Hi, most of our palletiser customers are mid-size drinks bottlers, and they keep asking for a machine in front that makes up the layers. I'd like an enclosed delta robot cell that takes shrink packs off a single lane and arranges them into a layer while the belt runs. Plan on 60 a year, built to order. Bottlers can't wait weeks for a spare, so stick to drives and bearings that dealers stock.

Packs are 120 to 250 mm wide and up to 280 mm tall, with 320 mm ones after a changeover. They can come as spaced rows up to 1.5 m long, with 50 kg in one grip. The robot has to move a grip anywhere in a circle 1,150 mm across, straight or turned by 90°, about 15 times a minute, with belts up to 1 m/s. Then the layer gets squared up across the line for 800 or 1,000 mm pallet sides. The packer and the palletiser both run at 1,035 mm belt height, and the packer's lane lies 200 mm to the rear of the palletiser's centreline. You get a bay 10 m long, 4 m deep and 3.4 m high with the doors shut, a floor good for 4 tonnes, and 400 V three-phase at 20 kW.

The halls are wet and sticky and get wiped down, not hosed. Nobody may reach the robot while it runs (ISO 13849-1), but jams must be cleared from both sides and nobody may get locked in. A collision mustn't wreck the arms, and no grease on the packs. We have the usual machine builder's shop with turning, milling, welding, sawing, sheet metal and assembly. Around us are foundries, forges, moulders, extruders, gear cutters, platers, powder coaters and composite firms.

# The design

### What a 50 kg row asks for

A 1.5 m row of 50 kg has 50 × 1.5² / 12 = 9.4 kg m² about its middle. The gripper adds roughly 8.5, so the head turns about 18 kg m². At 450 N m that gives 25 rad/s², and a quarter turn takes 2 × √(1.57 / 25) = 0.5 s. Fifteen grips a minute leave 4 s each, so this fits.

The jaws must also return over standing packs of 320 mm. The floor limit of 4 t keeps the frame to box section and folded sheet.

### Slide the packs, hang the robot

The robot hangs over a 1,400 mm belt. It grips a row, slides and turns it on the belt, lets go, and returns over the packs.

| Choice | Taken | Alternative, and why it loses |
|---|---|---|
| Moving a grip | Slide it on the belt | Lifting: jaws of 514 N each need a friction of 490 / (2 × 514) = 0.48 just to hold 50 kg |
| Turning the head | Roof motor, telescopic shaft, 6:1 gears on the platform | Shaft at 1:1: 450 N m puts 466 MPa of reversing shear in its 17 mm core, against 78 MPa at 75 N m. Motor on the platform: 6.9 kg more to accelerate |
| Roof beam | Y shape on three seats | Frame on four seats: the welded portal's error twists it unless one seat is shimmed |
| Wide belt's shaft | 63.5 mm square tube, bows 0.8 mm | 38.1 mm round bar: bows about 6 mm under the same 3.1 kN |
| Open mouths | Laser scanner with muting | Tunnel: the outfeed is 365 mm high and up to 1,310 mm wide, so a person can crawl in |

### Three shoulders and their reach

The shoulders sit at radius 280 mm, with 450 mm arms and 1,120 mm rods. Over a 1,300 mm circle, with the jaws' lower edge 41 to 376 mm above the belt, the arms need 48° up to 74° down. They have 50° up and 85° down, with polyurethane buffers 2° past the upper limit.

Each motor gives 16 N m. Through a 50:1 reducer at 95% that is 760 N m, at 3,000 / 50 = 60 rpm. Lifting the whole 50 kg in the worst pose is estimated at 686 N m. The reducer's own bearings carry the arm.

At the 950 N m peak the elbow sees 950 / 0.45 = 2.1 kN. Where the 60 × 52 mm carbon tube leaves its hub, 290 mm from the elbow, that is 612 N m and 66 MPa.

### Turning 1.8 m jaws from the roof

The motor's 4 N m passes 8:1 and 1.5:1 to give 44 N m at the roof shaft at 92% efficiency, with 75 N m at peak. Six to one on the platform makes that 264 and 450 N m. The pinion runs between a ball bearing in the platform and a needle bearing in the pan below, so its teeth aren't overhung. The pan also catches the gears' grease, but the head's skirt turns in its floor with an open gap of 1 mm, which still needs a raised lip or a seal.

### A gripper that may come off

A 4.5 kN permanent magnet holds the gripper on six cones with 20° flanks, on a 95 mm radius. With about 940 N hanging on it, it lets go at (4,500 − 940) × 0.095 / tan 20° = 930 N m, twice the drive's peak. Four tethers then catch the gripper. It goes back on its cones without new parts.

A 400 W gearmotor turns a line shaft with two 18 mm radius pinions, each between two racks, so both jaws move together. 18.5 N m / 0.018 m makes 1,028 N, or 514 N a jaw. The opening runs from 100 to 500 mm.

### Belts that grow, and a layer that must be square

The wide belt's outermost sprockets stand 632 mm from the middle. Acetal grows 2.4 mm there over 35 K. Only the middle sprocket is fixed; the others float 2.5 mm each way.

Two screws with right- and left-hand threads bring the centring plates from 1,310 to 780 mm apart. They move at 10 turns a second × 4 mm = 40 mm/s a side. That suits a short squeeze, but a full change of width takes 6.6 s.

### Keeping people out of two open mouths

Eight doors, four on each long side, have two 500 N magnetic locks each. Clear panes close the mouths beside the belts. Each scanner leaves out a load's outline only while four sensors along the belt are covered in order. All reset buttons are outside. Two stations inside the cell stop the machine and unlock the doors. One hangs at the rear and one at the front, behind the operator column, since nobody shut in there could reach across 1,400 mm of belt. The corner post hides the front one from most of the space before the belt, so a sign on the post's inner face points to it.

### Pieces for sixty cells a year

At 60 a year no mould or die pays. Shapes follow from bar, box section and laser-cut sheet.

| Pieces | Material | Process and what it asks |
|---|---|---|
| Portal, roof beam, robot base | S235 | Saw and laser, weld, powder coat; reducer seats cut after welding |
| Doors, cladding, column | S235 sheet, mostly 3 mm | Laser and bend; open corners |
| Guard frames, belt side frames, bridge posts | 304 | Saw, laser and bend; welded frames passivated |
| Platform, carrier, hubs, pins | 6061-T6 | Laser, mill or turn, anodise with fits masked |
| Cross bars, saddles | 6061-T6 | Sawn bar, drilled and tapped |
| Gears, racks | 42CrMo4 | Turn or saw, then cut teeth; head pinion's journals ground |
| Jaws | 5052-H32, 6.35 mm | Laser and bend; stiffened by a folded lower edge |
| Panes at the mouths | Polycarbonate, 6.35 mm | Routed; wide holes for growth |

### Bought parts and cables

Motors, reducers, bearings, rail guides, belts, rod ends, the telescopic shaft, locks and cabinet are bought. Roof cables leave the cabinet by a riser and a mesh tray. Belt cables run in ducts behind the infeed. The gripper's cable enters one arm along its shoulder axis, follows arm and rod with loops at elbow and wrist, and ends in a slip ring.

### Building and mending it

1. Weld the portal and stand it on its feet.
2. Lift on the roof beam, then bolt the robot base under it with drives and arms fitted.
3. Hang the rods, then the platform, then the gripper.
4. Clad the cell's corners and end walls, bolt on the guard frames, slide in the belt tables and shim their stands.
5. Add bridges, the other panels, doors and cabinet.

Shoulder motors unbolt with the arms in place, but these must be propped first, since the brakes sit in the motors. Each cell brings its prop: 700 mm plastic cribbing planks and wedges, stacked on the belt under both jaws at whatever height the robot stopped. The gripper weighs 940 / 9.81 - 50 = 46 kg without its load. With an estimated 19 kg for the platform, 8 for the free arms, 5 for the rods and 4 for the telescopic shaft, the prop carries about 82 kg; the set is chosen for 500 kg. Belts open at a hinge pin.

### Check against the brief

- **50 kg a grip:** to be tested. Sliding suits the drives. A full lift leaves 10% in the worst shoulder and needs a friction of 0.48.
- **Pack width:** met. Guides stand 280 mm apart and the jaws span 100 to 500 mm. Each pack must also be at least 180 mm long, or the infeed's scanner stops the cell. Shorter ones would need its two middle sensors, 170 mm apart, set closer: how long are your shortest?
- **Pack height:** met. 315 mm is free under the bridges, and 365 mm with them raised 50 mm by hand. The rack guides hang 217 mm above the jaws' lower edge, so packs over 250 mm must be gripped higher up.
- **1.5 m rows:** met, with 1,760 mm pads.
- **1,150 mm circle:** missed at the rear. The arms reach it, but its rear edge lies 75 mm beyond the belt that the packs slide on. Straight jaws, 300 mm open, also pass the guard posts there by only about 50 mm. The telescopic shaft's joints bend to 43° there. At the full 1,300 mm and full height they would reach 46°, past the 45° that such joints allow, so the controller keeps the lift 20 mm lower there: 776 mm across on 780 mm of height make 44.9°, and the jaws still clear packs of 320 mm by 36 mm. Portal and robot must move 200 mm toward the operator, over the belt's middle: 700 − 575 = 125 mm of belt then remain beyond the circle, half a 250 mm pack. This opens a gap between portal and guard at each front corner, wide enough to reach through, which a panel must close.
- **Quarter turns:** missed near the doors and guard posts. Turning jaws sweep a radius of about 920 mm, so their centre must stay within about 350 mm of the cell's middle across the line, and closer to it toward the posts. A turned row over 1.4 m would overhang the belt. Turning anywhere in the circle would take 575 − 350 = 225 mm more cell on each side, and a wider belt: how long are the rows you turn, and how far off the middle must they go?
- **15 grips a minute:** to be tested. The planned path takes 3.3 s a grip, or 18 a minute.
- **Belts at 1 m/s:** met, 1.11 m/s (980°/s on a 65 mm radius).
- **Layers of 800 and 1,000 mm:** met, 780 to 1,310 mm.
- **Belt height and lane offset:** met, 1,035 and 200 mm.
- **Bay:** met, about 8.7 × 3.6 × 3.1 m, and 3.6 + 0.2 = 3.8 m deep once the portal has moved. A cell wide enough for quarter turns anywhere would bring the operator column another 225 mm forward: 3.58 + 0.2 + 0.225 = 4.005 m, just too deep for the bay, so the cabinet would have to stand nearer the infeed.
- **4 t:** to be weighed; estimate 3.5 t.
- **20 kW:** met on continuous ratings: the drives' supply module gives 16 kW and the 24 V supply 1 kW. Short peaks are to be measured.
- **Stocked spares:** met for bearings, which are catalogue sizes such as 6005, 3005 and FL206. Not shown for motors and reducers: they have ratings but no makes yet, and we must choose ones that dealers confirm as stocked. The telescopic shaft is a special order, so every cell comes with a spare one.
- **Wet hall, no grease on packs:** to be tested. Belt side frames and guard frames are stainless, the doors painted, and most bearings sealed. The jaws' racks and the centring screws run open above the packs, so they get a dry lubricant instead of grease. The ball carriages on the rails there need grease, which their end seals must keep in. The gap in the gear pan's floor must be closed too.
- **Safety:** to be validated to ISO 13849-1. At the edge of the 1,300 mm circle, turning jaws come within about 2,545 − 650 − 920 = 975 mm of the scanners' fields, so the robot's stopping time must be worked out against that distance (ISO 13855). Jams can be reached from both sides, though the two doors beside the operator column open only 65°.
- **Collisions:** to be tested. The coupling yields to twisting and tilting. A square blow from below is found only by the motors' torque.

The prop, the spare shaft and the sign to the front station aren't drawn. The model that follows doesn't show the gear pan's lip or seal yet, nor the moved portal with its front panels. The move also shifts the bolt holes for guards and belt stands, the rear infills and the roof cables, which have to be worked out with it. We won't release it for building until all that is in. The cell's width also waits for your answer on turned rows.

design.py (build123d, millimetres) builds the pieces and their assembly, and ends with product, the parts list, where each made piece names the folder of its shop programs. Its other words: bodies: what moves as one, the first standing still; joins: how the copies of a body hold; joints: a tree, each at 0 in the pose drawn; stops: copies that meet at the end of a range; loops: pins that close a linkage; couples: gears, screws, belts and cables; cables: drawn only; order: each copy with the way it comes from, and how far; show: about six seconds of the product at work; yearly: how many are made in a year; spec: the ratings, loads, sizes and flows of such a product; drives: what moves each axis; tools: tool points with their payload. Part 1 of 8:

FILE: design.py
"""Pack-grouping cell with a three-arm parallel robot: portal, robot, gripper, belts, guards, column and cabinet."""
import math

from build123d import *


# Stock and threads
THIN, SHEET, FRAME_T, STOUT, PLATE, THICK, HEAVY, SLAB = 1.9, 3.04, 3.42, 4.76, 6.35, 9.53, 12.7, 19.05
BEND_R = {THIN: 2.5, SHEET: 4, FRAME_T: 5, STOUT: 6, PLATE: 10}
PITCH = {3: 0.5, 4: 0.7, 5: 0.8, 6: 1, 8: 1.25, 10: 1.5, 12: 1.75, 16: 2, 24: 3}
CLEAR = {3: 3.4, 4: 4.5, 5: 5.5, 6: 6.6, 8: 9, 10: 11, 12: 13.5}
VENT, GROMMET, LEAD_IN, BOND_GAP, RUNNING, SUNK = 6.6, 15, 0.5, 0.1, 0.06, 0.3
SLOT_PLAY, SLOT_FLOAT = 0.04, 0.5  # a clocking dowel's room across its slot, and each way along it
RIVET_HOLE = {6: 9, 8: 11}
THIN_WALL, THICK_WALL = {6: (6, 15), 8: (6, 17)}, {6: (11, 20), 8: (11, 22)}  # a rivet nut's fold and length, for walls to 3.5 and to 6.5
SPACER_D, SPACER_L = 25.4, 95

# Portal
CELL_X, CELL_Y, CELL_H, SKIRT_Z = 1100, 1325, 2720, 125
POST, POST_X = 114.3, 900
POST_Y, OPENING = CELL_Y - POST / 2, POST_X - POST / 2
LONG_BEAM, CROSS_BEAM = (50.8, 152.4, STOUT), (88.9, 177.8, PLATE)  # wide, high, wall
CROSS_BEAM_L, CROSS_BEAM_TOP = 2 * POST_Y - POST, 2712
TOP_BEAM_Y, LOW_BEAM_Z, BASE_RECESS = 1250, 350, 8
TOP_BEAM_Z = CELL_H - SHEET - LONG_BEAM[1] / 2
GUSSET_W, GUSSET_H = 220, 475
HEADER_Z, HEADER_TOP_D, HEADER_LOW_D, HEADER_HOLES = 2430, 100, 55, (-700, 0, 700)
SILL_Z, SILL_D, SILL_TOP_D, SILL_HOLE_D, SILL_HOLES = (468, 698), 45, 60, 27, (510, 660)
GRIP_X, GRIP_Z, GRIP_W, GRIP_H, GRIP_RIM = 540, 576, 260, 122, 12
BASE_PANEL_TOP, BASE_HOLE_X = 464, 770
CLADDING_Y, FOOT_SEAM, CLADDING_SEAM, SEAM_GAP = 1315, 700, 2160, 4
CLADDING_W = CELL_X - SHEET - POST_X - POST / 2
CLADDING_X = POST_X + POST / 2 + CLADDING_W / 2
CLADDING_INNER, CLADDING_OUTER, CLADDING_POST_HOLE, CLADDING_WALL_HOLE = 100, 45, 75, 28
FOOT_CLADDING, LOWER_CLADDING, UPPER_CLADDING = (SKIRT_Z, FOOT_SEAM - SEAM_GAP / 2), (FOOT_SEAM + SEAM_GAP / 2, CLADDING_SEAM - SEAM_GAP / 2), (CLADDING_SEAM + SEAM_GAP / 2, CELL_H)
COLUMN_CLADDING = (SKIRT_Z, LOWER_CLADDING[1])  # in one piece behind the column
FOOT_MID, LOWER_MID, UPPER_MID, COLUMN_CLADDING_MID = (sum(span) / 2 for span in (FOOT_CLADDING, LOWER_CLADDING, UPPER_CLADDING, COLUMN_CLADDING))
FOOT_HOLES, LOWER_HOLES, UPPER_HOLES, INFILL_HOLES = (-130, 130), (-600, 600), (-200, 200), (-600, 0, 600)  # about each cover's middle
END_SKIRT_TOP, INFILL_Y = 570, 855
WALL_HOLE_Y = CLADDING_Y - CLADDING_WALL_HOLE

# Doors
DOOR_W, DOOR_D, DOOR_GAP, DOOR_RIM, PANE_T, PANE_LAP = 835, 30, 4, 60, 6, 20
CELL_DOOR_H, CELL_DOOR_Z, GUARD_DOOR_H, GUARD_DOOR_Z = 1720, 1566, 1434, 1435
HINGE_IN, HINGE_W, HINGE_H, HINGE_T, HINGE_AXIS, HINGE_HOLE = 35, 40, 55, 8, 12, (24, 17)
DOOR_SWING, SHORT_SWING = 100, 65  # the two doors beside the column stop short of the screen
STRAP_DOOR, STRAP_FRAME, STRAP_DROP = (-350, -18), (-200, -42), 14  # the eyes of a check strap, along the door and behind it
HANDLE_L, HANDLE_IN, HANDLE_OFFSET = 560, 30, 14
LOCK_W, LOCK_D, LOCK_H, LOCK_HOLE, CELL_LOCK_X, GUARD_LOCK_X = 110, 45, 45, (35, 10), 280, 1720
ACTUATOR_H, ACTUATOR_HOLE, DOOR_PAD = 38, 18, (120, 66)
BUMPER_D, BUMPER_H, DOOR_BUMPER_X, DOOR_BUMPER_Z, POST_BUMPER_Z, TIE_MOUNT_X = 20, 10, 828, (1540, 2010), 600, (1430, 2030)
STATION, STATION_HOLE, PANEL_STATION, INFILL_STATION, FEED_STATION = (80, 110, 50), 25, (-900, 1500), (1080, 1400), (-5170, 950)  # emergency stops
COLUMN_STATION = (-CLADDING_X, 1100)  # inside the column cladding, under the cables' way

# Roof beam and robot base
PAD_L, PAD_W, PAD_HOLE = 320, 63.5, 135
ROOF_Z, WEB_H, ROOF_LIP = CROSS_BEAM_TOP + SLAB, 152.4, 12
ROOF_END, STEM_Y, FORK_X, KNEE_X, FORK_ANGLE = 935, 90, -360, 650, 30
BRANCH_OUT = STEM_Y + (KNEE_X - FORK_X) * math.tan(math.radians(FORK_ANGLE))
CROTCH_X, CROTCH_Y, BRANCH_IN = 300, 250, 485
CROTCH_KNEE = CROTCH_X + (BRANCH_IN - CROTCH_Y) / math.tan(math.radians(FORK_ANGLE))
BRANCH_Y = (BRANCH_OUT + BRANCH_IN) / 2
WEB_HOLE_D, STEM_HOLES, BRANCH_HOLE = 96, (-749, -478), 610
SHIELD, SHIELD_X, SHIELD_SLOT = (110, 140), -875, (16, 70)
BASE_FLAT, BASE_HALF, BASE_BOLT, BASE_DOWELS = 435, 150, (350, 100), ((-260, 0), (260, -100))
BASE_NOTCH, ROOF_NOTCH = (290, 84), (312, 104)  # the arms rise through these: radius at the root, and width
BUFFER_H, BUFFER_AT, BUFFER_PAD, OVERRUN = 15, 140, 36, 2  # a buffer meets the hub's neck so far out, and so many degrees past the range
BASE_Z = ROOF_Z - SLAB

# Arms
ARM_ANGLES = (0, 120, 240)
SHOULDER_R, ARM_L = 280, 450
ROD_L, ROD_D, ROD_BORE, PAIR, WRIST_R, WRIST_Z = 1120, 30, 25, 240, 168, 1610
ELBOW_R = SHOULDER_R + ARM_L
SHOULDER_Z = WRIST_Z + math.sqrt(ROD_L**2 - (ELBOW_R - WRIST_R) ** 2)
SHOULDER_RANGE, SHOULDER_RATIO = [-50, 85], 50  # all over the working circle the arms can raise the jaws' edge 375 over the belt, clear of packs of 360
HUB_D, HUB_W, HUB_FLOOR, HUB_POCKET, HUB_NECK, HUB_SOCKET = 160, 72, 14, 146, 160, 70
OUTPUT_PCD, OUTPUT_PILOT, OUTPUT_SCREWS, OUTPUT_DOWEL = 125, 80, 6, 10  # ISO 9409-1-125-6-M10
REDUCER_PILOT, REDUCER_FLANGE, REDUCER_PCD, REDUCER_SCREWS = 200, 247, 233, 8
SHOULDER_PLATE_Z, SHOULDER_PLATE_R, RIB_L, RIB_H = 50, 145, 80, 150
TAB_X, TAB_L, TAB_H, TAB_PLAY, SEAT_SKIM, SEAT_D, JIG_HOLES = (-105, -25), 50, 14, 0.4, 1, 251, [(-125, -105), (125, -105)]
ZERO_PIN, SHOULDER_ZERO_X, ARM_PIN, HUB_PIN_X, ELBOW_PIN_AT = 8, 127, 8, 125, -45
REDUCER_SEAT, REDUCER_END = SHOULDER_PLATE_Z + SLAB - SEAT_SKIM, 220
MOTOR_SQUARE, MOTOR_PCD, MOTOR_PILOT, MOTOR_SHAFT, MOTOR_SHAFT_L, MOTOR_L = 142, 165, 130, 32, 58, 300  # IEC 60072 flange FF165
ARM_D, ARM_BORE, ELBOW_D, ELBOW_SOCKET, ELBOW_WALL, ELBOW_PIN_D = 60, 52, 74, 60, 28, 38.1
BALL_D, BALL_NECK, BALL_SEAT, BALL_HEAD, EYE_D, EYE_W, SHANK_AT, SHANK_L = 32, 16, 22, 15, 42, 12, 36, 22
FITTING_NOSE, FITTING_SPIGOT, ELBOW_TAPER, BALL_THREAD = 30, 50, 70, 26

# Platform, turning gear and telescopic shaft
PLATFORM_TOP, PLATFORM_BAR, PLATFORM_HUB, PLATFORM_BORE, SPOKE_W, PINION_WEB = WRIST_Z + SLAB / 2, 30, 252, 90, 44, 115
RING_D, RING_BORE, RING_W, RING_SEAT, RING_PCD, RING_INNER_PCD, RING_SCREWS = 120, 55, 15, 5, 105, 65, 8  # crossed roller RU85
RING_Z = PLATFORM_TOP - RING_SEAT
TOOL_Z, TOOL_PCD, TOOL_SCREWS, TOOL_DOWEL, SEAT_RING_D, HEAD_SWITCH = 1550, 190, 4, 8, 220, (52, 30)
MAGNET_D, MAGNET_BORE, MAGNET_H, MAGNET_PCD = 170, 80, 29, 120
CONES, CONE_D, CONE_ANGLE, CONE_DEPTH, CONE_SHANK, CONE_SEAT_D = 6, 13, 20, 6, (10, 14), 18  # the angle is the flank's, from the axis
HEAD_WEB, HEAD_SKIRT, SKIRT_GAP, HEAD_HUB, HEAD_PILOT, HEAD_ZERO_R = 9, 206, 10.5, 76, 8, 78
TETHER_D, TETHER_T, TETHER_L, TETHER_BARREL, TETHER_AXIS, TETHER_WAY = 5, 5, 22, 9, 4.6, (85, 32, 30)  # the notch that a tether passes: its root, offset and width
PAN_PCD, PAN_SCREWS, PAN_FLOOR, PAN_GAP, PAN_LOBE, PAN_SINK = 238, 6, 4.5, 2, 68, (9.5, 5.4)
NEEDLE_BORE, NEEDLE_RACE, NEEDLE_D, NEEDLE_W, PAN_STEP, PAN_STEP_Y, PAN_DOWEL_ANGLE = 12, 16, 24, 13, 10, 109, 15  # needle roller bearing NA4901 under the pinion
JOURNAL_GRIP, NEEDLE_GRIP, RELIEF = 0.01, 0.03, (0.2, 1.25, 2)  # the pinion's journals over their bearings' bores (k5), the needle bearing over its seat (N7); a relief's depth, floor and width, DIN 509 E
SLIP_D, SLIP_L, SLIP_FLANGE, SLIP_PCD, SLIP_STUB, SLIP_SLEEVE, CAP_H = 44, 72, (64, 3), 54, 16, 24, 10
YOKE_D, YOKE_L, STUB_D, STUB_L, YOKE_PIN, TRUNNION_D = 42, 47.5, 22, 24, 36, 10  # DIN 808, 22 x 42 x 95
UPPER_CROSS_Z, LOWER_CROSS_Z = 2617, 1672
SLIDE_SHUT, SLIDE_STROKE, SLIDE_TUBE, SLIDE_NOSE, SLIDE_TUBE_END = 650, 400, 38, 45, 530  # between the crosses; each stage's stroke; the tube, its nose and its end
SLEEVE_SPLINE, BAR_SPLINE, SPLINE_NUT, SPLINE_BALL, SPLINE_HEAD, SPLINE_LIP = 30, 20, 60, 5, 12, 2  # ball splines, sizes 30 (hollow) and 20
MODULE, BACKLASH, WHEEL_TEETH, PINION_TEETH, HEAD_TEETH, HEAD_PINION_TEETH, CLAMP_TEETH = 2, 0.12, 60, 40, 108, 18, 18
TURN_OFFSET, HEAD_OFFSET = MODULE * (WHEEL_TEETH + PINION_TEETH) / 2, MODULE * (HEAD_TEETH + HEAD_PINION_TEETH) / 2
HEAD_RATIO, HEAD_TURN = HEAD_TEETH / HEAD_PINION_TEETH, 180
TURN_SHAFT_D, BEARING_D, BEARING_W, BEARING_SPAN, DOUBLE_BEARING_W, PINION_SPACER = 25, 47, 12, 58, 16, (31.75, 25.4)  # two 6005 on the roof, a 3005 in the platform
HOUSING_D, HOUSING_FLANGE, HOUSING_PCD = 62, 100, 82
WHEEL_Z, WHEEL_W, WHEEL_HUB, WHEEL_TOP, WHEEL_PIN = 8, 20, 42, 44, 36  # above the robot base
CASE_X, CASE_Y, CASE_H, CASE_POCKET = (-165, 75), 72, 58, 46
WHEEL_ROOM, PINION_ROOM, HEAD_ROOM, HEAD_PINION_ROOM = (MODULE * (count + spare) for count, spare in ((WHEEL_TEETH, 5), (PINION_TEETH, 5), (HEAD_TEETH, 4), (HEAD_PINION_TEETH, 5)))
CASE_BOLTS, CASE_DOWELS = [(x, y) for x in (-150, 60) for y in (-57, 57)], [(-75, -60), (-75, 60)]
TURN_MOTOR, TURN_PILOT, TURN_HOLE, TURN_OUTPUT, TURN_TOP, KEY_W, KEY_TOP = 80, 60, 33, 20, 3080, 6, 12.8

# Gripper
CARRIER_L, CARRIER_W, RAIL_X, RAIL_L, RAIL_W, RAIL_H, RAIL_HOLES, RAIL_SINK = 840, 150, 390, 720, 20, 17.5, range(-330, 331, 60), (9.5, 8.5)
CARRIER_Z = TOOL_Z - HEAVY
CARRIAGE_W, CARRIAGE_L, CARRIAGE_H, CARRIAGE_HOLE = 44, 77.5, 30, (16, 18)  # profile rail guide, size 20
JAW_BLOCK, JAW_BLOCK_L, CARRIAGE_OUT, BLOCK_HOLE = (44.45, 28.575), 80, 45, 12
LINE_Z = CARRIER_Z - CARRIAGE_H - JAW_BLOCK[1] / 2
LINE_D, BUSH_D, BUSH_LIP, SHAFT_BLOCK_X, SHAFT_BLOCK_W, SHAFT_BLOCK_HOLE, SHAFT_BLOCK_LOW = 15.875, 19.05, 1.5, 300, 95.25, 40, 16
RACK_X, RACK, RACK_L, RACK_PLAIN, CLAMP_PINION_W, CLAMP_HUB_L = 335, 19.05, 290, 35, 20, 13.8
CLAMP_R = MODULE * CLAMP_TEETH / 2
RACK_OFF, RACK_GUIDE_X, JAW_STOP_X, JAW_STOP_Y = CLAMP_R - MODULE + RACK / 2, RACK_X + 20.5, RAIL_X + 14, RAIL_L / 2 + 15
CLAMP_MOTOR_X, CLAMP_MOTOR, CLAMP_MOTOR_L, CLAMP_HOLE = 255, 60, 190, 22
MOUNT_BUSH, MOUNT_GAP, MOUNT_WASHER = 11, 2, (15, 5.3, 1.2)
JAW_L, JAW_Z, JAW_STEP, JAW_TOP, NOTCH_X, EAR_X, SLOPE_X, JAW_HOLES = 1800, 1226, 1435, 1574, 445, 555, 730, (465, 495)
JAW_OPEN, JAW_STROKE, JAW_PAD = 300, 100, (1760, 170, 5)
JAW_Y = JAW_OPEN / 2 + JAW_PAD[2] + PLATE

# Guards
LINE_Y, GUARD_Y, GUARD_H = -200, 1050, 2193
GUARD_POST, NEAR_POST_X, END_POST_X, NEAR_POST_Z, END_POST_Z = (88.9, 50.8, 3.175), 1157.5, 2456.5, 478, 574
GUARD_RAIL, BASE_BEAM, BASE_BEAM_TOP, BEARER, DUCT = (50.8, 38.1, 3.175), (50.8, 88.9, 3.175), 710, (63.5, 44.45, STOUT), (57.15, 44.45, 3.175)
GUARD_IN, GUARD_END = GUARD_Y - GUARD_POST[1], END_POST_X + GUARD_POST[0] / 2
GUARD_HINGE_X = NEAR_POST_X + GUARD_POST[0] / 2 + DOOR_GAP / 2
BASE_BEAM_Y, BASE_BEAM_Z, BEARER_TOP = GUARD_IN - BASE_BEAM[0] / 2, BASE_BEAM_TOP - BASE_BEAM[1] / 2, BASE_BEAM_TOP + BEARER[1]
GUARD_START, BASE_BEAM_END, GUARD_BOLT, BEARER_X = POST_X + CROSS_BEAM[0] / 2 + THICK, GUARD_END + 28, 66, (1430, 2370)
NARROW_W, NARROW_HOLES, NARROW_HOLE_D = 367, (-530, 570), 19
END_PANEL_Z, END_PANEL_HOLES = 1400, (1450, 2100)
BARRIER_W, BARRIER_Z, BARRIER_GAP, BARRIER_HOLES, MOUTH_T, MOUTH_GAP, MOUTH_LAP = 31.75, (815, 1330), 60, (70, 50), PLATE, 10, 20
SCANNER, SCANNER_AT, SCANNER_HOLE, SCANNER_PLUG, MUTING_PLUG = (106, 118, 80), (-100, 1950), 35, 14, -35
MUTING_Y, MUTING_Z, MUTING_OUT, MUTING_W, FENCE_MUTING_X, FENCE_MUTING_Z = -100, 1400, (25, 85), 40, (-2730, -2630, -2460, -2360), 1130
LEG_X, LEG_TOP, LEG_TOE, LEG_D, LEG_Z = 2245, (-61, 117), 73, 58, 123
FOOT_D, FOOT_SPINDLE = 110, 150

# Belts
BELT_Z, BELT_T, BELT_PITCH, SPROCKET_TEETH = 1035, 10, 25.4, 16
SPROCKET_PITCH_D = round(BELT_PITCH / math.sin(math.pi / SPROCKET_TEETH))  # the circle of the belt's hinges
SPROCKET_D = SPROCKET_PITCH_D - BELT_T  # the belt's underside
AXLE_Z = BELT_Z - BELT_T - SPROCKET_D / 2
TABLE_W, LANE_W, BELT_SIDE = 1400, 330, 9  # widths
TABLE_IN, LANE_IN = TABLE_W / 2 + BELT_SIDE, LANE_W / 2 + BELT_SIDE
TABLE_OUT, LANE_OUT = TABLE_IN + FRAME_T, LANE_IN + FRAME_T
FEED_BELT, METERING_BELT, TABLE_BELT = (-5720, -4377), (-4227, -2110), (-1960, 2770)  # idler and drive shaft
TABLE_FRAME_Z, LANE_FRAME_Z, FRAME_LIP = (845, 1029), (837, 1019), 35
FEED_FRAME, METERING_FRAME, CELL_FRAME, OUTFEED_FRAME = (-5800, -3001), (-2999, -2040), (-2030, 940), (942, 2820)
STRIP_W, STRIP_T, WEAR_T, BAR_H, BAR_HOLES = 38.1, 9.525, 3, 76.2, (960, 1000)
WEAR_LEG, WEAR_BARB = 2.5, 0.6
BAR_TOP = BELT_Z - BELT_T - WEAR_T - STRIP_T
TRANSFER_X, TRANSFER_D = ((FEED_BELT[1] + METERING_BELT[0]) / 2, (METERING_BELT[1] + TABLE_BELT[0]) / 2), 35
TRANSFER_Z = BELT_Z - 0.5 - TRANSFER_D / 2
TRANSFER_CHEEK, TRANSFER_HOLES, NIP_GAP = (92, 14), (0, -16), 3
RETURN_D, ROLLER_D, ROLLER_AXLE = 25.4, 50, 17  # the metering belt's friction top returns on free rollers, the plain belts on rods
RETURN_Z, ROLLER_Z = (AXLE_Z - SPROCKET_D / 2 - BELT_T - d / 2 for d in (RETURN_D, ROLLER_D))
TABLE_BARS = (-1800, -BEARER_X[0], -POST_X, -589, -38, 245, 520, POST_X, 1100, BEARER_X[0], 1950, BEARER_X[1], 2565)
TABLE_STANDS, TABLE_RETURNS = (-BEARER_X[0], -POST_X, POST_X, *BEARER_X), (-589, -38, 520, 1950)
HOLDER_X, SENSOR_X, TRACKING_X = (-5400, -4936, -4472), -3397, TABLE_BARS[0]
ROLLER_X = (-3700, -2750)
LANE_BARS = (*HOLDER_X, -4030, ROLLER_X[0], SENSOR_X, -3120, ROLLER_X[1], -BEARER_X[1])
TABLE_STRIPS, LANE_STRIPS = tuple(range(-640, 641, 160)), (-85, 85)
FEED_STRIP, METERING_STRIP, TABLE_STRIP = (-5630, -4448), (-4140, -2190), (-1875, 2640)
FEED_STRIP_HOLES, METERING_STRIP_HOLES, TABLE_STRIP_HOLES = HOLDER_X[::2], (LANE_BARS[3], LANE_BARS[-1]), (TABLE_BARS[0], TABLE_BARS[5], TABLE_BARS[-1])
TABLE_SPROCKETS, LANE_SPROCKETS, SPROCKET_W, SPROCKET_PIN = tuple(range(-632, 633, 158)), (-90, 90), 40, 30
DRIVE_D, JOURNAL_D, DRIVE_HUB, AXLE_D, AXLE_THREAD, DRUM_GAP = 38.1, 30, 60, 25.4, 30, 16
SHAFT_SHOULDER, JOURNAL_COLLAR, JOURNAL_SPIGOT, SHAFT_TUBE, SHAFT_TUBE_END, KEEPER_PIN_L, SPROCKET_FLOAT = 1.5, 10, 20, (63.5, 63.5, PLATE), 690, 100, 2.5
SPROCKET_PLAY = 0.6  # a floating sprocket's square bore over the unmachined 2.5 in tube, whose width strays by 0.3
FLANGE_HOLE, FLANGE_T, INSERT_D, LANE_BEARING_TILT, TABLE_BEARING_TILT = 58.5, 13, 44, 30, 62  # flange bearing FL206
GEARBOX_W, GEARBOX_PIN, TORQUE_PIN, TORQUE_TIE_D, BELT_MOTOR_UP, SHAFT_END = 110, -10, (-165, 36), 38.1, 17, 40
STAND_W, STAND_FOOT, STAND_HOLE = 63.5, 56, 42
STAND_FLOAT, STAND_WASHER, STAND_SHIM = 4.5, (28, 9, 3), (50, 4)  # a foot shifts so far each way under its washer, and stands on 0 to 8 of shims: the welded frames' tolerance
STAND_TIE_X, STAND_TIE_Z, FRAME_PLUG, FRAME_PLUG_AT, SPARE_HOLE_AT = (-2000, -870), 820, 20, (-5290, 988), (-5490, 960)
SPLICE_X, SPLICE_HOLES, SPLICE_Z = -3000, (-60, -25, 25, 60), 950
LANE_LEGS, LEG_TUBE, LEG_TUBE_Z, SLEEVE_Z, BRACKET_Z, BRACKET_HOLES = (-5765, -4130), 57.15, (95, 900), (733, 815), (825, 1000), (940, 985)
LANE_LEG_Y = LANE_OUT + SHEET + LEG_TUBE / 2
GUIDE_X, GUIDE_Y, GUIDE_Z, GUIDE_H, GUIDE_STANDS, GUIDE_STAND_Z = (-3922, -2100), 140, 1080, 38.1, (-3910, -3545, -3207, -2886, -2297), 985
GUIDE_FLARE = (18, 102)  # angle and length of the lead-in, whose mouth is wider than the belt
FENCE_X, FENCE_TOP = -3228, 1217
SENSOR_Z, SENSOR_POST, SENSOR_ROD_TOP, SENSOR_NOSE = 1050, (120, 945, 1496), 1370, 22

# Centring bridges
BRIDGE_X, BRIDGE_Y, BRIDGE_POST, BRIDGE_POST_Z = (1745, 2230, 2675), 760, 44.45, (790, 1390)
CLAMP_BLOCK_W, CLAMP_BLOCK_HOLES, POST_COLLAR, POST_COLLAR_Z, POST_SCREW_Z, TIE_X = 88.9, (930, 990), (68, 70), (TABLE_FRAME_Z[1], 1185), 1008, (1705, 2340)
SHROUD_W, SHROUD_Z, BRIDGE_HEAD, SHROUD_HOLE = 140, (1350, 1600), (50.8, 50.8, 3.175), (13, 1420)
BRIDGE_BEAM, BRIDGE_BEAM_Z, BEAM_HOLE, LEAD_SCREW_Z, LEAD_SCREW_L, LEAD, LEAD_PIN_AT = (25.4, 76.2), 1518, 20, 1400, 1420, 4, -38
BRIDGE_RAIL_Y, BRIDGE_RAIL_L, BRIDGE_RAIL_HOLES, SADDLE, SADDLE_L, SADDLE_CARRIAGES = 430, 460, range(-210, 211, 60), 44.45, 185, (50, 150)  # profile rail guide, size 20
HANGER_W, HANGER_T, HANGER_Z, BRIDGE_LIFT = 63.5, 31.75, (1058, BRIDGE_BEAM_Z - CARRIAGE_H), 50  # for packs over 310 high the bridges are set so much higher, and the plates hung one hole lower
WORM_CASE, WORM_OFFSET, WORM_NECK, WORM_HOLE = (64, 60), 33, 36, 22  # the centring gearmotor's case, its worm beside the output, and the four M6 of its flange face
MOTOR_ANGLE, MOTOR_BRACKET_W, MOTOR_BRACKET_HOLES = (101.6, 152.4, HEAVY), 100, (30, 88)
NUT_BODY, NUT_FLANGE, NUT_PCD, NUT_L = 28, (48, 12), 38, 44  # flanged nut Tr16x4
CENTRING_X, CENTRING_Z, CENTRING_Y, CENTRING_STROKE = (1715, 2840), (1040, 1205), 655, 265  # open, the plates pass a layer of 1300
SHUTTER_X, SHUTTER_L, SHUTTER_FLANGE, SHUTTER_HOLE = GUARD_END + MOUTH_T + 2.5, CENTRING_STROKE + 85, 40, (27, 50)
CENTRING_MID = sum(CENTRING_Z) / 2
HANGER_HOLES = (CENTRING_MID - BRIDGE_LIFT, CENTRING_MID)

# Operator column
COLUMN_X, COLUMN_Y, COLUMN_W, COLUMN_FLAT, COLUMN_ANGLE, COLUMN_Z = -1078, -1500, 292, 95, 25, (129, 2188)
COLUMN_D = -COLUMN_Y - CLADDING_Y - SPACER_L
COLUMN_BOLTS, COLUMN_WAY = [(x, z) for x in (-1070, -990) for z in (500, 1900)], (-1055, 1200)
STRIPE_W, STRIPE_Z, PANEL_BOLTS, PANEL_ARM_Z = 88.9, 860, (900, 1090), (703, 1400)
PANEL_Y = COLUMN_Y - PLATE - SPACER_L - SLAB
SCREEN_W, SCREEN_H, SCREEN_D, SCREEN_Z, DISPLAY, DISPLAY_UP, VESA = 546, 343, 50, 1282, (476, 250), 15, (200, 200)
SCREEN_WAY, BUTTON_WAY, WAY_D, WAY_BORE = 1200, 1038, 30, 25
LIGHT_SENSOR_D, LIGHT_SENSOR_Z = 12, 1140
BUTTON_BAR_H, BUTTON_BAR_D, BUTTON_PITCH, BUTTON_D, BUTTON_L, BUTTON_BAR_HOLE, BUTTON_BACK_HOLE = 63, 50, 50, 19, 20, 240, 28
BUTTON_X = [(k - 4) * BUTTON_PITCH for k in range(9)]  # the last is the stop button
BOARD_L, BOARD_W, BOARD_T, BOARD_PLUGS = 450, 46, 1.6, (-10, 10)
BOARD_HOLES = [(x, y) for x in (-175, 175) for y in (-17, 17)] + [(-75, -17), (-25, 17), (25, -17), (75, 17)]
LAMP_D, LAMP_STEM, LAMP_H = 55, 85, 48

# Cabinet and cable trays
BAY_X, BAY_Y, BAY_W, BAY_D, BAY_Z, BAY_POST = (-4260, -3520), 1600, 740, 500, (127, 2040), 90
MOUNT_W, MOUNT_Z, MOUNT_Y, MOUNT_BOLTS = 540, (950, 1950), -190, [(x, z) for x in (-250, 250) for z in (975, 1925)]
SIDE_WAY_Z, FRONT_WAY_Z, BAY_SKIN, INLET_Y, INLET_HOLE = 270, 850, 12, 60, 130
DEVICES = {  # width, height, depth, and each copy's place on its mounting plate
    "Main switch": (90, 110, 110, [(-170, 1150)]),
    "Line filter": (80, 270, 160, [(-40, 1230)]),
    "Contactor": (70, 110, 130, [(80, 1150), (170, 1150)]),
    "Circuit breaker": (54, 85, 75, [(-190, 1430)]),
    "Earth terminal": (100, 60, 50, [(125, 1430)]),
    "Fuse module": (70, 110, 110, [(-110, 1700)]),
    "Power supply": (110, 125, 150, [(-205, 1700)]),
    "Motion controller": (140, 150, 130, [(0, 1700)]),
    "Safety controller": (90, 110, 120, [(170, 1700)]),
    "Supply module": (100, 380, 270, [(-200, 1500)]),
    "Inverter": (75, 380, 270, [(-112.5 + 75 * k, 1500) for k in range(5)]),
    "Release relay": (90, 90, 75, [(21.5, 1150)]),
}
SIDE_LANES = {  # each cable's diameter and its place in the side wall's entry
    "shoulder 1": (14, 70, 0), "shoulder 2": (14, -50, 0), "shoulder 3": (14, -70, 0), "turn": (11, 20, 0), "clamp": (10, 56, 0),
    "screen": (8, 40, 18), "buttons": (7, 28, 18), "safety bus": (6, -90, 18), "earth": (7, -81, 18),
}
FRONT_LANES = ({"feed stop": (5, -68, 0), "transfer 1": (5, -60, 0), "front sensor": (5, -52, 0), "rear sensor": (5, -44, 0), "transfer 2": (5, -36, 0), "tracking": (5, -28, 0)},
               {"feed": (12, -14, 0), "grouping": (12, 2, 0), "centring": (8, 16, 0), "end centring": (8, 28, 0), "metering": (12, 44, 0)})
FAN_Z, FAN_CUT = (340, 1830), 224
EARTH_STUD_Z, EARTH_STUD_L, EARTH_WASHER, LUG_T, LUG_BARREL, CARRIER_EARTH = 700, 10, (11, 6.4, 0.7), 1, (14, 12), (200, 55)
DRIVE_BAY, DEVICE_EAR = ("Supply module", "Inverter", "Release relay"), 12
RISER, RISER_Z, RISER_BOLTS, TRAY_Z, TRAY_ANGLE = (38.1, 38.1, 3.175), 350, (700, 1900), 2690, 20
RISER_X = BAY_X[1] + BAY_W / 2 + RISER[0] / 2
TRAY_RUN = -CELL_X - PLATE - RISER_X
TRAY_L, TRAY_END_Y = TRAY_RUN / math.cos(math.radians(TRAY_ANGLE)), BAY_Y - TRAY_RUN * math.tan(math.radians(TRAY_ANGLE))
TRAY_START, TRAY_HOLES, MESH_WIRE, MESH_IN = 130, (-45, -85), 5, 100
TOP_MESH, RISER_MESH, CELL_MESH, CELL_MESH_Z, CELL_MESH_Y = (200, 100, 1950), (200, 45, 2300), (70, 90, 1300), 760, 15  # wide, deep, long
FLOOR_MESH, FLOOR_MESH_Y = (100, 30, 2 * (POST_X + MESH_IN)), 655
LANE_DUCT_X, LANE_DUCT_W, LANE_DUCT_Z, LANE_DUCT_LIP, CROSS_DUCT_W, ENTRY_HOLE = (-4080, -2520), 130, 822, 20, 160, (55, -32)

X, Y, Z = Vector(1, 0, 0), Vector(0, 1, 0), Vector(0, 0, 1)
BOTH, CUT = (1, -1), Mode.SUBTRACT


# ---------------------------------------------------------------- places and features

def on(point, way=Z, x_dir=None):
    """A place whose z points the given way."""
    return Plane(origin=point, x_dir=x_dir, z_dir=way).location


def spots(points, way=Z):
    return [on(point, way) for point in points]


def ring(pcd, count, z=0, way=Z, start=0):
    """Spots on a bolt circle."""
    return [on((Rot(0, 0, start + 360 * k / count) * Pos(pcd / 2, 0, z)).position, way) for k in range(count)]


def front(x, y, z):
    """A place that faces the operator: its x runs along the line and its y upward."""
    return Pos(x, y, z) * Rot(90, 0, 0)


def block(x0, x1, y0, y1, z0, z1, mode=Mode.ADD):
    with Locations(((x0 + x1) / 2, (y0 + y1) / 2, (z0 + z1) / 2)):
        Box(abs(x1 - x0), abs(y1 - y0), abs(z1 - z0), mode=mode)


def boss(d, z0, z1, at=Location(), mode=Mode.ADD):
    with Locations(at * Pos(0, 0, (z0 + z1) / 2)):
        Cylinder(d / 2, abs(z1 - z0), mode=mode)


def drill(where, d, depth):
    with Locations(*where):
        Cylinder(d / 2, depth, align=(Align.CENTER, Align.CENTER, Align.MAX), mode=CUT)


def point_depth(d):
    return d / 2 / math.tan(math.radians(59))


def blind(where, d, depth):
    """Holes that end in the drill's point."""
    drill(where, d, depth)
    with Locations(*[spot * Pos(0, 0, -depth) * Rot(180, 0, 0) for spot in where]):
        Cone(d / 2, 0, point_depth(d), align=(Align.CENTER, Align.CENTER, Align.MIN), mode=CUT)


def tap(where, m, depth):
    """Blind threads, drilled three pitches deeper."""
    blind(where, m - PITCH[m], depth + 3 * PITCH[m])
    drill(where, m, depth)


def cross_hole(d, z, across):
    drill([on((across / 2, 0, z), X)], d, across)


def dowel_slot(spot, d, depth):
    """A slot along the spot's x, which points at the piece's other close fit: its dowel only clocks the piece, and their distance may stray."""
    with BuildSketch(Plane(spot)) as outline:
        SlotCenterToCenter(2 * SLOT_FLOAT, d + SLOT_PLAY)
    extrude(outline.sketch, -depth, mode=CUT)


def countersink(where, m, depth):
    """For ISO 10642 screws whose heads lie just under the face."""
    top = 1.12 * m + SUNK
    drill(where, CLEAR[m], depth)
    with Locations(*where):
        Cone(m / 2, top, top - m / 2, align=(Align.CENTER, Align.CENTER, Align.MAX), mode=CUT)


def prism(points, z0, z1, at=Plane.XY, mode=Mode.ADD):
    with BuildSketch(at.offset(z0)) as outline:
        with BuildLine():
            Polyline(*points, close=True)
        make_face()
    extrude(outline.sketch, z1 - z0, dir=at.z_dir, mode=mode)


def slab(w, h, r, z0, z1, middle=(0, 0), at=Plane.XY, mode=Mode.ADD):
    """A rectangle with round corners."""
    with BuildSketch(at.offset(z0)) as outline:
        with Locations(middle):
            RectangleRounded(w, h, r)
    extrude(outline.sketch, z1 - z0, dir=at.z_dir, mode=mode)


def box_section(size, z0, z1, at=Plane.XY):
    w, h, wall = size
    slab(w, h, 1.5 * wall, z0, z1, at=at)
    slab(w - 2 * wall, h - 2 * wall, 0.5 * wall, z0, z1, at=at, mode=CUT)


def tube(d, bore, z0, z1):
    boss(d, z0, z1)
    boss(bore, z0, z1, mode=CUT)


def turned(profile, edge=LEAD_IN, mode=Mode.ADD):
    """Revolves (diameter, z) points, given outward and upward, with a lead-in on each square outer corner."""
    corners, points = [Vector(d / 2, z) for d, z in profile], []
    for before, corner, after in zip(corners[-1:] + corners, corners, corners[1:] + corners[:1]):
        come, go = (corner - before).normalized(), (after - corner).normalized()
        square = edge and corner.X > 0 and come.cross(go).Z > 0.999
        points += [corner - come * edge, corner + go * edge] if square else [corner]
    with BuildSketch(Plane.XZ) as section:
        with BuildLine():
            Polyline(*points, close=True)
        make_face()
    revolve(section.sketch, Axis.Z, mode=mode)


def setback(t):
    return BEND_R[t] + t


def flange(a, b, t, *legs):
    """Folds a sheet, which lies under z = 0, along its edge a to b (counter-clockwise). Legs: (angle, straight length); positive is downward."""
    a, b = Vector(a), Vector(b)
    along = (b - a).normalized()
    with BuildSketch(Plane(a, x_dir=along.cross(Z), z_dir=-along)) as section:
        with BuildLine():
            top, under, way = Vector(0, 0), Vector(0, -t), X
            Line(under, top)
            for angle, length in legs:
                centre = under - Z.cross(way) * BEND_R[t] if angle > 0 else top + Z.cross(way) * BEND_R[t]
                way, ends = way.rotate(Axis.Z, -angle), []
                for start in (top, under):
                    middle, end = (centre + (start - centre).rotate(Axis.Z, -angle * f) for f in (0.5, 1))
                    ThreePointArc(start, middle, end)
                    Line(end, end + way * length)
                    ends.append(end + way * length)
                top, under = ends
            Line(top, under)
        make_face()
    extrude(section.sketch, (b - a).length, dir=along)


def tray(x0, x1, y0, y1, t, low=0, right=0, high=0, left=0, short=0):
    """A panel of these outer sizes with flanges of these depths. The corners stay open; short takes so much off both ends of each flange."""
    s = setback(t)
    x0, x1, y0, y1 = x0 + s * bool(left), x1 - s * bool(right), y0 + s * bool(low), y1 - s * bool(high)
    block(x0, x1, y0, y1, -t, 0)
    corners, depths = [Vector(x0, y0), Vector(x1, y0), Vector(x1, y1), Vector(x0, y1)], (low, right, high, left)
    for k, depth in enumerate(depths):
        a, b = corners[k], corners[(k + 1) % 4]
        way = (b - a).normalized()
        if depth:
            flange(a + way * (short + t * bool(depths[k - 1])), b - way * (short + t * bool(depths[(k + 1) % 4])), t, (90, depth - s))


def teeth(count, z0, z1):
    """An involute spur gear, 20 degrees, with a tooth on +x."""
    pitch_r = MODULE * count / 2
    base_r, root_r, tip_r = pitch_r * math.cos(math.radians(20)), pitch_r - 1.25 * MODULE, pitch_r + MODULE
    involute = lambda r: math.tan(math.acos(base_r / r)) - math.acos(base_r / r)
    half = lambda r: (math.pi * MODULE / 2 - BACKLASH) / (2 * pitch_r) + involute(pitch_r) - involute(max(r, base_r))
    polar = lambda r, angle: (r * math.cos(angle), r * math.sin(angle))
    radii = [root_r + (tip_r - root_r) * k / 6 for k in range(7)]
    with BuildSketch(Plane.XY.offset(z0)) as outline:
        with BuildLine():
            for k in range(count):
                middle, step = 2 * math.pi * k / count, 2 * math.pi / count
                rise, fall = ([polar(r, middle + side * half(r)) for r in radii] for side in (-1, 1))
                Spline(*rise)
                ThreePointArc(rise[-1], polar(tip_r, middle), fall[-1])
                Spline(*fall[::-1])
                ThreePointArc(fall[0], polar(root_r, middle + step / 2), polar(root_r, middle + step - half(root_r)))
        make_face()
    extrude(outline.sketch, z1 - z0, dir=Z)


def mirrored(half):
    """An outline that is symmetric about the x axis, from its upper half."""
    return half + [(x, -y) for x, y in half[::-1]]


# ---------------------------------------------------------------- standard parts

CAP_HEAD = {3: (5.5, 2.5), 4: (7, 3), 5: (8.5, 4), 6: (10, 5), 8: (13, 6), 10: (16, 8), 12: (18, 10)}
BUTTON_HEAD = {4: (7.6, 2.2, 2.5), 6: (10.5, 3.3, 4), 8: (14, 4.4, 5), 10: (17.5, 5.5, 6)}
NUT = {6: (10, 5.2), 8: (13, 6.8), 10: (16, 8.4), 12: (18, 6), 16: (24, 14.8), 24: (36, 21.5)}


def hexagon(across, z0, z1, mode=Mode.ADD):
    with BuildSketch(Plane.XY.offset(z0)) as outline:
        RegularPolygon(across / 2, 6, major_radius=False)
    extrude(outline.sketch, z1 - z0, dir=Z, mode=mode)


def make_screw(standard):
    kind, size = standard.split(" M")
    m, length = map(int, size.split("x"))
    shank = [(0, -length), (m - 1.2, -length), (m, 0.6 - length)]
    with BuildPart() as screw:
        if kind == "ISO4762":
            d, key = CAP_HEAD[m]
            turned([*shank, (m, 0), (d, 0), (d, 0.9 * m), (0.89 * d, m), (0, m)], 0)
            hexagon(key, 0.45 * m, m, CUT)
        elif kind == "ISO7380":
            d, h, key = BUTTON_HEAD[m]
            turned([*shank, (m, 0), (d, 0), (d, 0.15 * h), (0.9 * d, 0.42 * h), (0.7 * d, 0.78 * h), (0.48 * d, h), (0, h)], 0)
            hexagon(key, 0.3 * h, h, CUT)
        elif kind == "ISO10642":
            turned([*shank, (m, -0.62 * m), (2.24 * m, 0), (0, 0)], 0)
            hexagon(BUTTON_HEAD[m][2], -0.44 * m, 0, CUT)
        else:
            turned([*shank, (m, 0), (0, 0)], 0)
            hexagon(m / 2, -m / 2, 0, CUT)
    return screw.part


def make_nut(m, size=None):
    across, height = size or NUT[m]
    with BuildPart() as nut:
        hexagon(across, 0, height)
        boss(m, 0, height, mode=CUT)
    return nut.part


def make_rivet_nut(m, wall):
    d, (fold, length) = RIVET_HOLE[m] + 0.04, wall[m]
    with BuildPart() as nut:  # its flush head and the fold behind the wall aren't drawn
        turned([(m, -length), (d - 1, -length), (d, 1 - length), (d, 0), (m + 1, 0), (m + 1, -fold), (m, -fold)], 0)
    return nut.part


def make_dowel(d, length):
    with BuildPart() as dowel:
        turned([(0, 0), (d, 0), (d, length), (0, length)], d / 10)
    return dowel.part


def make_spring_pin(d, length):
    with BuildPart() as pin:  # as fitted; free, it is 4% thicker
        turned([(0.4 * d, 0), (d + 0.04, 0), (d + 0.04, length), (0.4 * d, length)], d / 10)
    return pin.part


def make_ring(d, bore, length):
    """Tubes, bushes, seals and bearing rings that are bought."""
    with BuildPart() as part:
        tube(d, bore, 0, length)
    return part.part


def make_earth_lug():
    out, high = LUG_BARREL
    with BuildPart() as lug:
        slab(out + 12, 12, 5.9, 0, LUG_T, (out / 2, 0))
        boss(8, 0, high, Pos(out, 0))
        boss(EARTH_WASHER[1], 0, LUG_T, mode=CUT)
    return lug.part


def make_spacer():
    with BuildPart() as spacer:
        tube(SPACER_D, SPACER_D / 2, 0, SPACER_L)
    return spacer.part


def make_anchor_plate():
    with BuildPart() as plate:
        slab(185, 110, 15, 0, 10, (30, 0))
        boss(30, 10, 16)
        drill(spots([(100, 0, 10)]), 18, 10)
    return plate.part


def make_foot(d, z):
    with BuildPart() as foot:
        turned([(0, z + 6), (30, z + 6), (30, z), (d, z), (d, z + 10), (44, z + 26), (34, z + 38), (0, z + 38)], 0)
    return foot.part


def make_spindle(m, z0, z1):
    with BuildPart() as spindle:
        turned([(0, z0), (m, z0), (m, z1), (0, z1)], 1)
        hexagon(1.2 * m, z0, z0 + 10)
    return spindle.part


# ---------------------------------------------------------------- portal

def hinge_heights(middle, height):
    return [middle + end * (height / 2 - HINGE_IN) + row * HINGE_HOLE[1] for end in BOTH for row in BOTH]


def mesh_holes(size):
    return MESH_IN, size[2] - MESH_IN


def make_post(hand):
    half = POST / 2
    cladding = [FOOT_MID + z for z in FOOT_HOLES] + [LOWER_MID + z for z in LOWER_HOLES] + [UPPER_MID + z for z in UPPER_HOLES]
    with BuildPart() as post:
        box_section((POST, POST, PLATE), SKIRT_Z + SLAB, CELL_H)
        drill(spots([(hand * (HINGE_HOLE[0] - DOOR_GAP / 2 - half), -half, z) for z in hinge_heights(CELL_DOOR_Z, CELL_DOOR_H)], -Y), 6, PLATE)
        drill(spots([(-hand * half, SILL_HOLE_D - half, z) for z in SILL_HOLES], -hand * X), 6, PLATE)
        drill(spots([(-hand * half, CELL_MESH_Y, CELL_MESH_Z + z) for z in mesh_holes(CELL_MESH)], -hand * X), 6, PLATE)
        drill(spots([(hand * half, POST_Y - CLADDING_Y + CLADDING_POST_HOLE, z) for z in cladding], hand * X), 6, PLATE)
    return post.part


def make_right_post():
    return make_post(1)


def make_left_post():
    return make_post(-1)


def make_foot_plate():
    with BuildPart() as plate:
        slab(POST, POST, 1.5 * PLATE, -SLAB, 0)
        drill([Location()], 24, SLAB)
    return plate.part


def make_post_cap():
    with BuildPart() as cap:
        slab(POST, POST, 1.5 * PLATE, -SHEET, 0)
    return cap.part


def make_long_beam():
    w, h, wall = LONG_BEAM
    with BuildPart() as beam:
        box_section(LONG_BEAM, -OPENING, OPENING, Plane.YZ)
        drill(spots([(x, 0, h / 2) for x in HEADER_HOLES]), RIVET_HOLE[6], wall)
        drill(spots([(s * BASE_HOLE_X, -w / 2, 0) for s in BOTH], -Y), RIVET_HOLE[8], wall)
    return beam.part


def make_roof_bearer():
    with BuildPart() as beam:
        box_section(CROSS_BEAM, -CROSS_BEAM_L / 2, CROSS_BEAM_L / 2, Plane.XZ)
        drill(spots([(0, 0, -CROSS_BEAM[1] / 2)], -Z), VENT, CROSS_BEAM[2])
    return beam.part


def stand_holes(outside):
    return [side * (outside + PLATE + STAND_HOLE) for side in BOTH]


def make_table_beam():
    w, h, wall = CROSS_BEAM
    level = BASE_BEAM_Z - BEARER_TOP + h / 2
    with BuildPart() as beam:
        box_section(CROSS_BEAM, -CROSS_BEAM_L / 2, CROSS_BEAM_L / 2, Plane.XZ)
        drill(spots([(0, LINE_Y + y, h / 2) for y in stand_holes(TABLE_OUT)]), RIVET_HOLE[8], wall)
        drill(spots([(0, FLOOR_MESH_Y, h / 2)]), RIVET_HOLE[6], wall)
        for side in BOTH:
            drill(spots([(side * w / 2, LINE_Y + a * BASE_BEAM_Y, level + b * GUARD_BOLT) for a in BOTH for b in BOTH], side * X), RIVET_HOLE[8], wall)
    return beam.part


def make_gusset():
    with BuildPart() as gusset:
        prism([(0, -20), (-20, 0), (-GUSSET_W, 0), (-GUSSET_W, -20), (-20, -GUSSET_H), (0, -GUSSET_H)], -THICK / 2, THICK / 2)
    return gusset.part


PAD_SPOTS = spots([(0, side * PAD_HOLE, 0) for side in BOTH])


def make_roof_pad():
    with BuildPart() as pad:
        slab(PAD_W, PAD_L, 8, -SLAB, 0)
        drill(PAD_SPOTS, 12, SLAB)
    return pad.part


# ---------------------------------------------------------------- panels

HEADER_SPOTS = spots([(x, CELL_H, TOP_BEAM_Y - CELL_Y) for x in HEADER_HOLES], Y)
SILL_SPOTS = [on((side * (OPENING - THIN), z, -SILL_HOLE_D), -side * X) for side in BOTH for z in SILL_HOLES]
BASE_PANEL_SPOTS = spots([(side * BASE_HOLE_X, LOW_BEAM_Z, 0) for side in BOTH])
END_HEADER_SPOTS = spots([(side * WALL_HOLE_Y, UPPER_MID + z, 0) for side in BOTH for z in UPPER_HOLES])
END_SKIRT_SPOTS = spots([(side * WALL_HOLE_Y, FOOT_MID + z, 0) for side in BOTH for z in FOOT_HOLES])
INFILL_POINTS = [(WALL_HOLE_Y, LOWER_MID + z) for z in INFILL_HOLES]
STATION_SPOTS = spots([(side * STATION_HOLE, 0) for side in BOTH], -Z)

def make_header():
    with BuildPart() as header:
        tray(1 - OPENING, OPENING - 1, HEADER_Z, CELL_H, SHEET, low=HEADER_LOW_D, high=HEADER_TOP_D)
        drill(HEADER_SPOTS, CLEAR[6], SHEET)
        drill(spots([(a * CELL_LOCK_X + b * LOCK_HOLE[0], HEADER_Z, -DOOR_D - LOCK_HOLE[1]) for a in BOTH for b in BOTH], -Y), RIVET_HOLE[6], SHEET)
    return header.part


def make_sill():
    with BuildPart() as sill:
        tray(-OPENING, OPENING, *SILL_Z, THIN, SILL_D, SILL_D, SILL_TOP_D, SILL_D)
        drill(spots([(a * CELL_LOCK_X + b * LOCK_HOLE[0], SILL_Z[1], -DOOR_D - LOCK_HOLE[1]) for a in BOTH for b in BOTH], Y), CLEAR[8], THIN)
        for side in BOTH:
            slab(GRIP_W - 2 * GRIP_RIM + 1, GRIP_H - 2 * GRIP_RIM + 1, 8, -THIN, 0, (side * GRIP_X, GRIP_Z), mode=CUT)
        drill(SILL_SPOTS, CLEAR[6], THIN)
    return sill.part


def make_recessed_grip(w, h, rim, depth):
    with BuildPart() as grip:
        slab(w, h, rim + 2, 0, 4)
        slab(w - 2 * rim, h - 2 * rim, 8, -depth, 0)
        slab(w - 2 * rim - 6, h - 2 * rim - 6, 5, 3 - depth, 4, mode=CUT)
    return grip.part


def make_base_panel():
    with BuildPart() as panel:
        tray(2 - OPENING, OPENING - 2, SKIRT_Z, BASE_PANEL_TOP, THIN, low=SILL_D, high=SILL_D)
        drill(BASE_PANEL_SPOTS, CLEAR[8], THIN)
    return panel.part


def cladding_spots(heights):
    return spots([(SHEET - CLADDING_W / 2, z, -CLADDING_POST_HOLE) for z in heights], X)


def cladding(span, holes, wall_holes=None):
    half = (span[1] - span[0]) / 2
    tray(-CLADDING_W / 2, CLADDING_W / 2, -half, half, SHEET, left=CLADDING_INNER, right=CLADDING_OUTER)
    drill(cladding_spots(holes), CLEAR[6], SHEET)
    drill(spots([(CLADDING_W / 2, z, -CLADDING_WALL_HOLE) for z in wall_holes or holes], X), RIVET_HOLE[6], SHEET)


def make_upper_cladding():
    with BuildPart() as cover:
        cladding(UPPER_CLADDING, UPPER_HOLES)
    return cover.part


def make_lower_cladding():
    with BuildPart() as cover:
        cladding(LOWER_CLADDING, LOWER_HOLES, INFILL_HOLES)
    return cover.part


def make_foot_cladding():
    with BuildPart() as cover:
        cladding(FOOT_CLADDING, FOOT_HOLES)
    return cover.part


def make_column_cladding():
    local = lambda x, z: (-x - CLADDING_X, COLUMN_CLADDING_MID - z, 0)
    with BuildPart() as cover:
        cladding(COLUMN_CLADDING, [COLUMN_CLADDING_MID - middle - z for middle, holes in ((FOOT_MID, FOOT_HOLES), (LOWER_MID, LOWER_HOLES)) for z in holes])
        drill(spots([local(*bolt) for bolt in COLUMN_BOLTS]), CLEAR[8], SHEET)
        drill(spots([local(*COLUMN_WAY)]), WAY_D, SHEET)
        drill(spots([local(COLUMN_STATION[0] + side * STATION_HOLE, COLUMN_STATION[1]) for side in BOTH]), CLEAR[6], SHEET)
    return cover.part


def make_cladding_tag():
    with BuildPart() as tag:
        slab(32, 90, 12, 0, 6)
        slab(14, 60, 6, 3, 6, mode=CUT)
    return tag.part


def make_end_header():
    with BuildPart() as wall:
        tray(-CLADDING_Y, CLADDING_Y, *UPPER_CLADDING, SHEET, low=40, high=40, short=60)
        drill(END_HEADER_SPOTS, CLEAR[6], SHEET)
        drill(spots([(-TRAY_END_Y, TRAY_Z + z, 0) for z in TRAY_HOLES]), RIVET_HOLE[6], SHEET)
    return wall.part


def make_end_skirt():
    with BuildPart() as wall:
        tray(-CLADDING_Y, CLADDING_Y, SKIRT_Z, END_SKIRT_TOP, SHEET, low=40, high=40, short=60)
        drill(END_SKIRT_SPOTS, CLEAR[6], SHEET)
    return wall.part


def make_end_infill():
    with BuildPart() as wall:
        block(INFILL_Y, CLADDING_Y, END_SKIRT_TOP + SEAM_GAP, LOWER_CLADDING[1], -SHEET / 2, SHEET / 2)
        drill(spots([(*point, SHEET / 2) for point in INFILL_POINTS]), CLEAR[6], SHEET)
        drill([Pos(*INFILL_STATION, -SHEET / 2) * spot for spot in STATION_SPOTS], CLEAR[6], SHEET)
        drill([Pos(*INFILL_STATION, SHEET / 2)], GROMMET, SHEET)
    return wall.part


# ---------------------------------------------------------------- doors, about the middle of the gap at their hinges

HANDLE_POINTS = [(HANDLE_IN - DOOR_GAP / 2 - DOOR_W, end * HANDLE_L / 2) for end in BOTH]
NARROW_SPOTS = spots([(-SHEET, z, -NARROW_HOLE_D) for z in NARROW_HOLES], -X)
LOCK_SPOTS = spots([(side * LOCK_HOLE[0], -LOCK_H, -LOCK_HOLE[1]) for side in BOTH], -Y)
ACTUATOR_SPOTS = spots([(0, 0, -ACTUATOR_HOLE)], Y)
NARROW_LOW, NARROW_TOP = BASE_BEAM_TOP + PLATE, GUARD_H - GUARD_RAIL[1]
NARROW_Z, NARROW_H = (NARROW_LOW + NARROW_TOP) / 2, NARROW_TOP - NARROW_LOW
WINDOW_SPOTS = [on((DOOR_RIM - NARROW_W, end * (NARROW_H / 2 - SHEET), -NARROW_HOLE_D), -end * Y) for end in BOTH]
CELL_LOCK_AT, GUARD_LOCK_AT = OPENING - DOOR_GAP / 2 - CELL_LOCK_X, GUARD_LOCK_X - GUARD_HINGE_X


def actuator_places(lock_at, h):
    """A door has a lock at its top and another at its foot, so that it can't be twisted open."""
    return [Pos(-lock_at, end * h / 2) * Rot(0, 0, 90 - 90 * end) for end in BOTH]


def glazed_frame(edge, w, h):
    tray(edge - w, edge, -h / 2, h / 2, SHEET, *[DOOR_D] * 4)
    slab(w - 2 * DOOR_RIM, h - 2 * DOOR_RIM, 5, -SHEET, 0, (edge - w / 2, 0), mode=CUT)
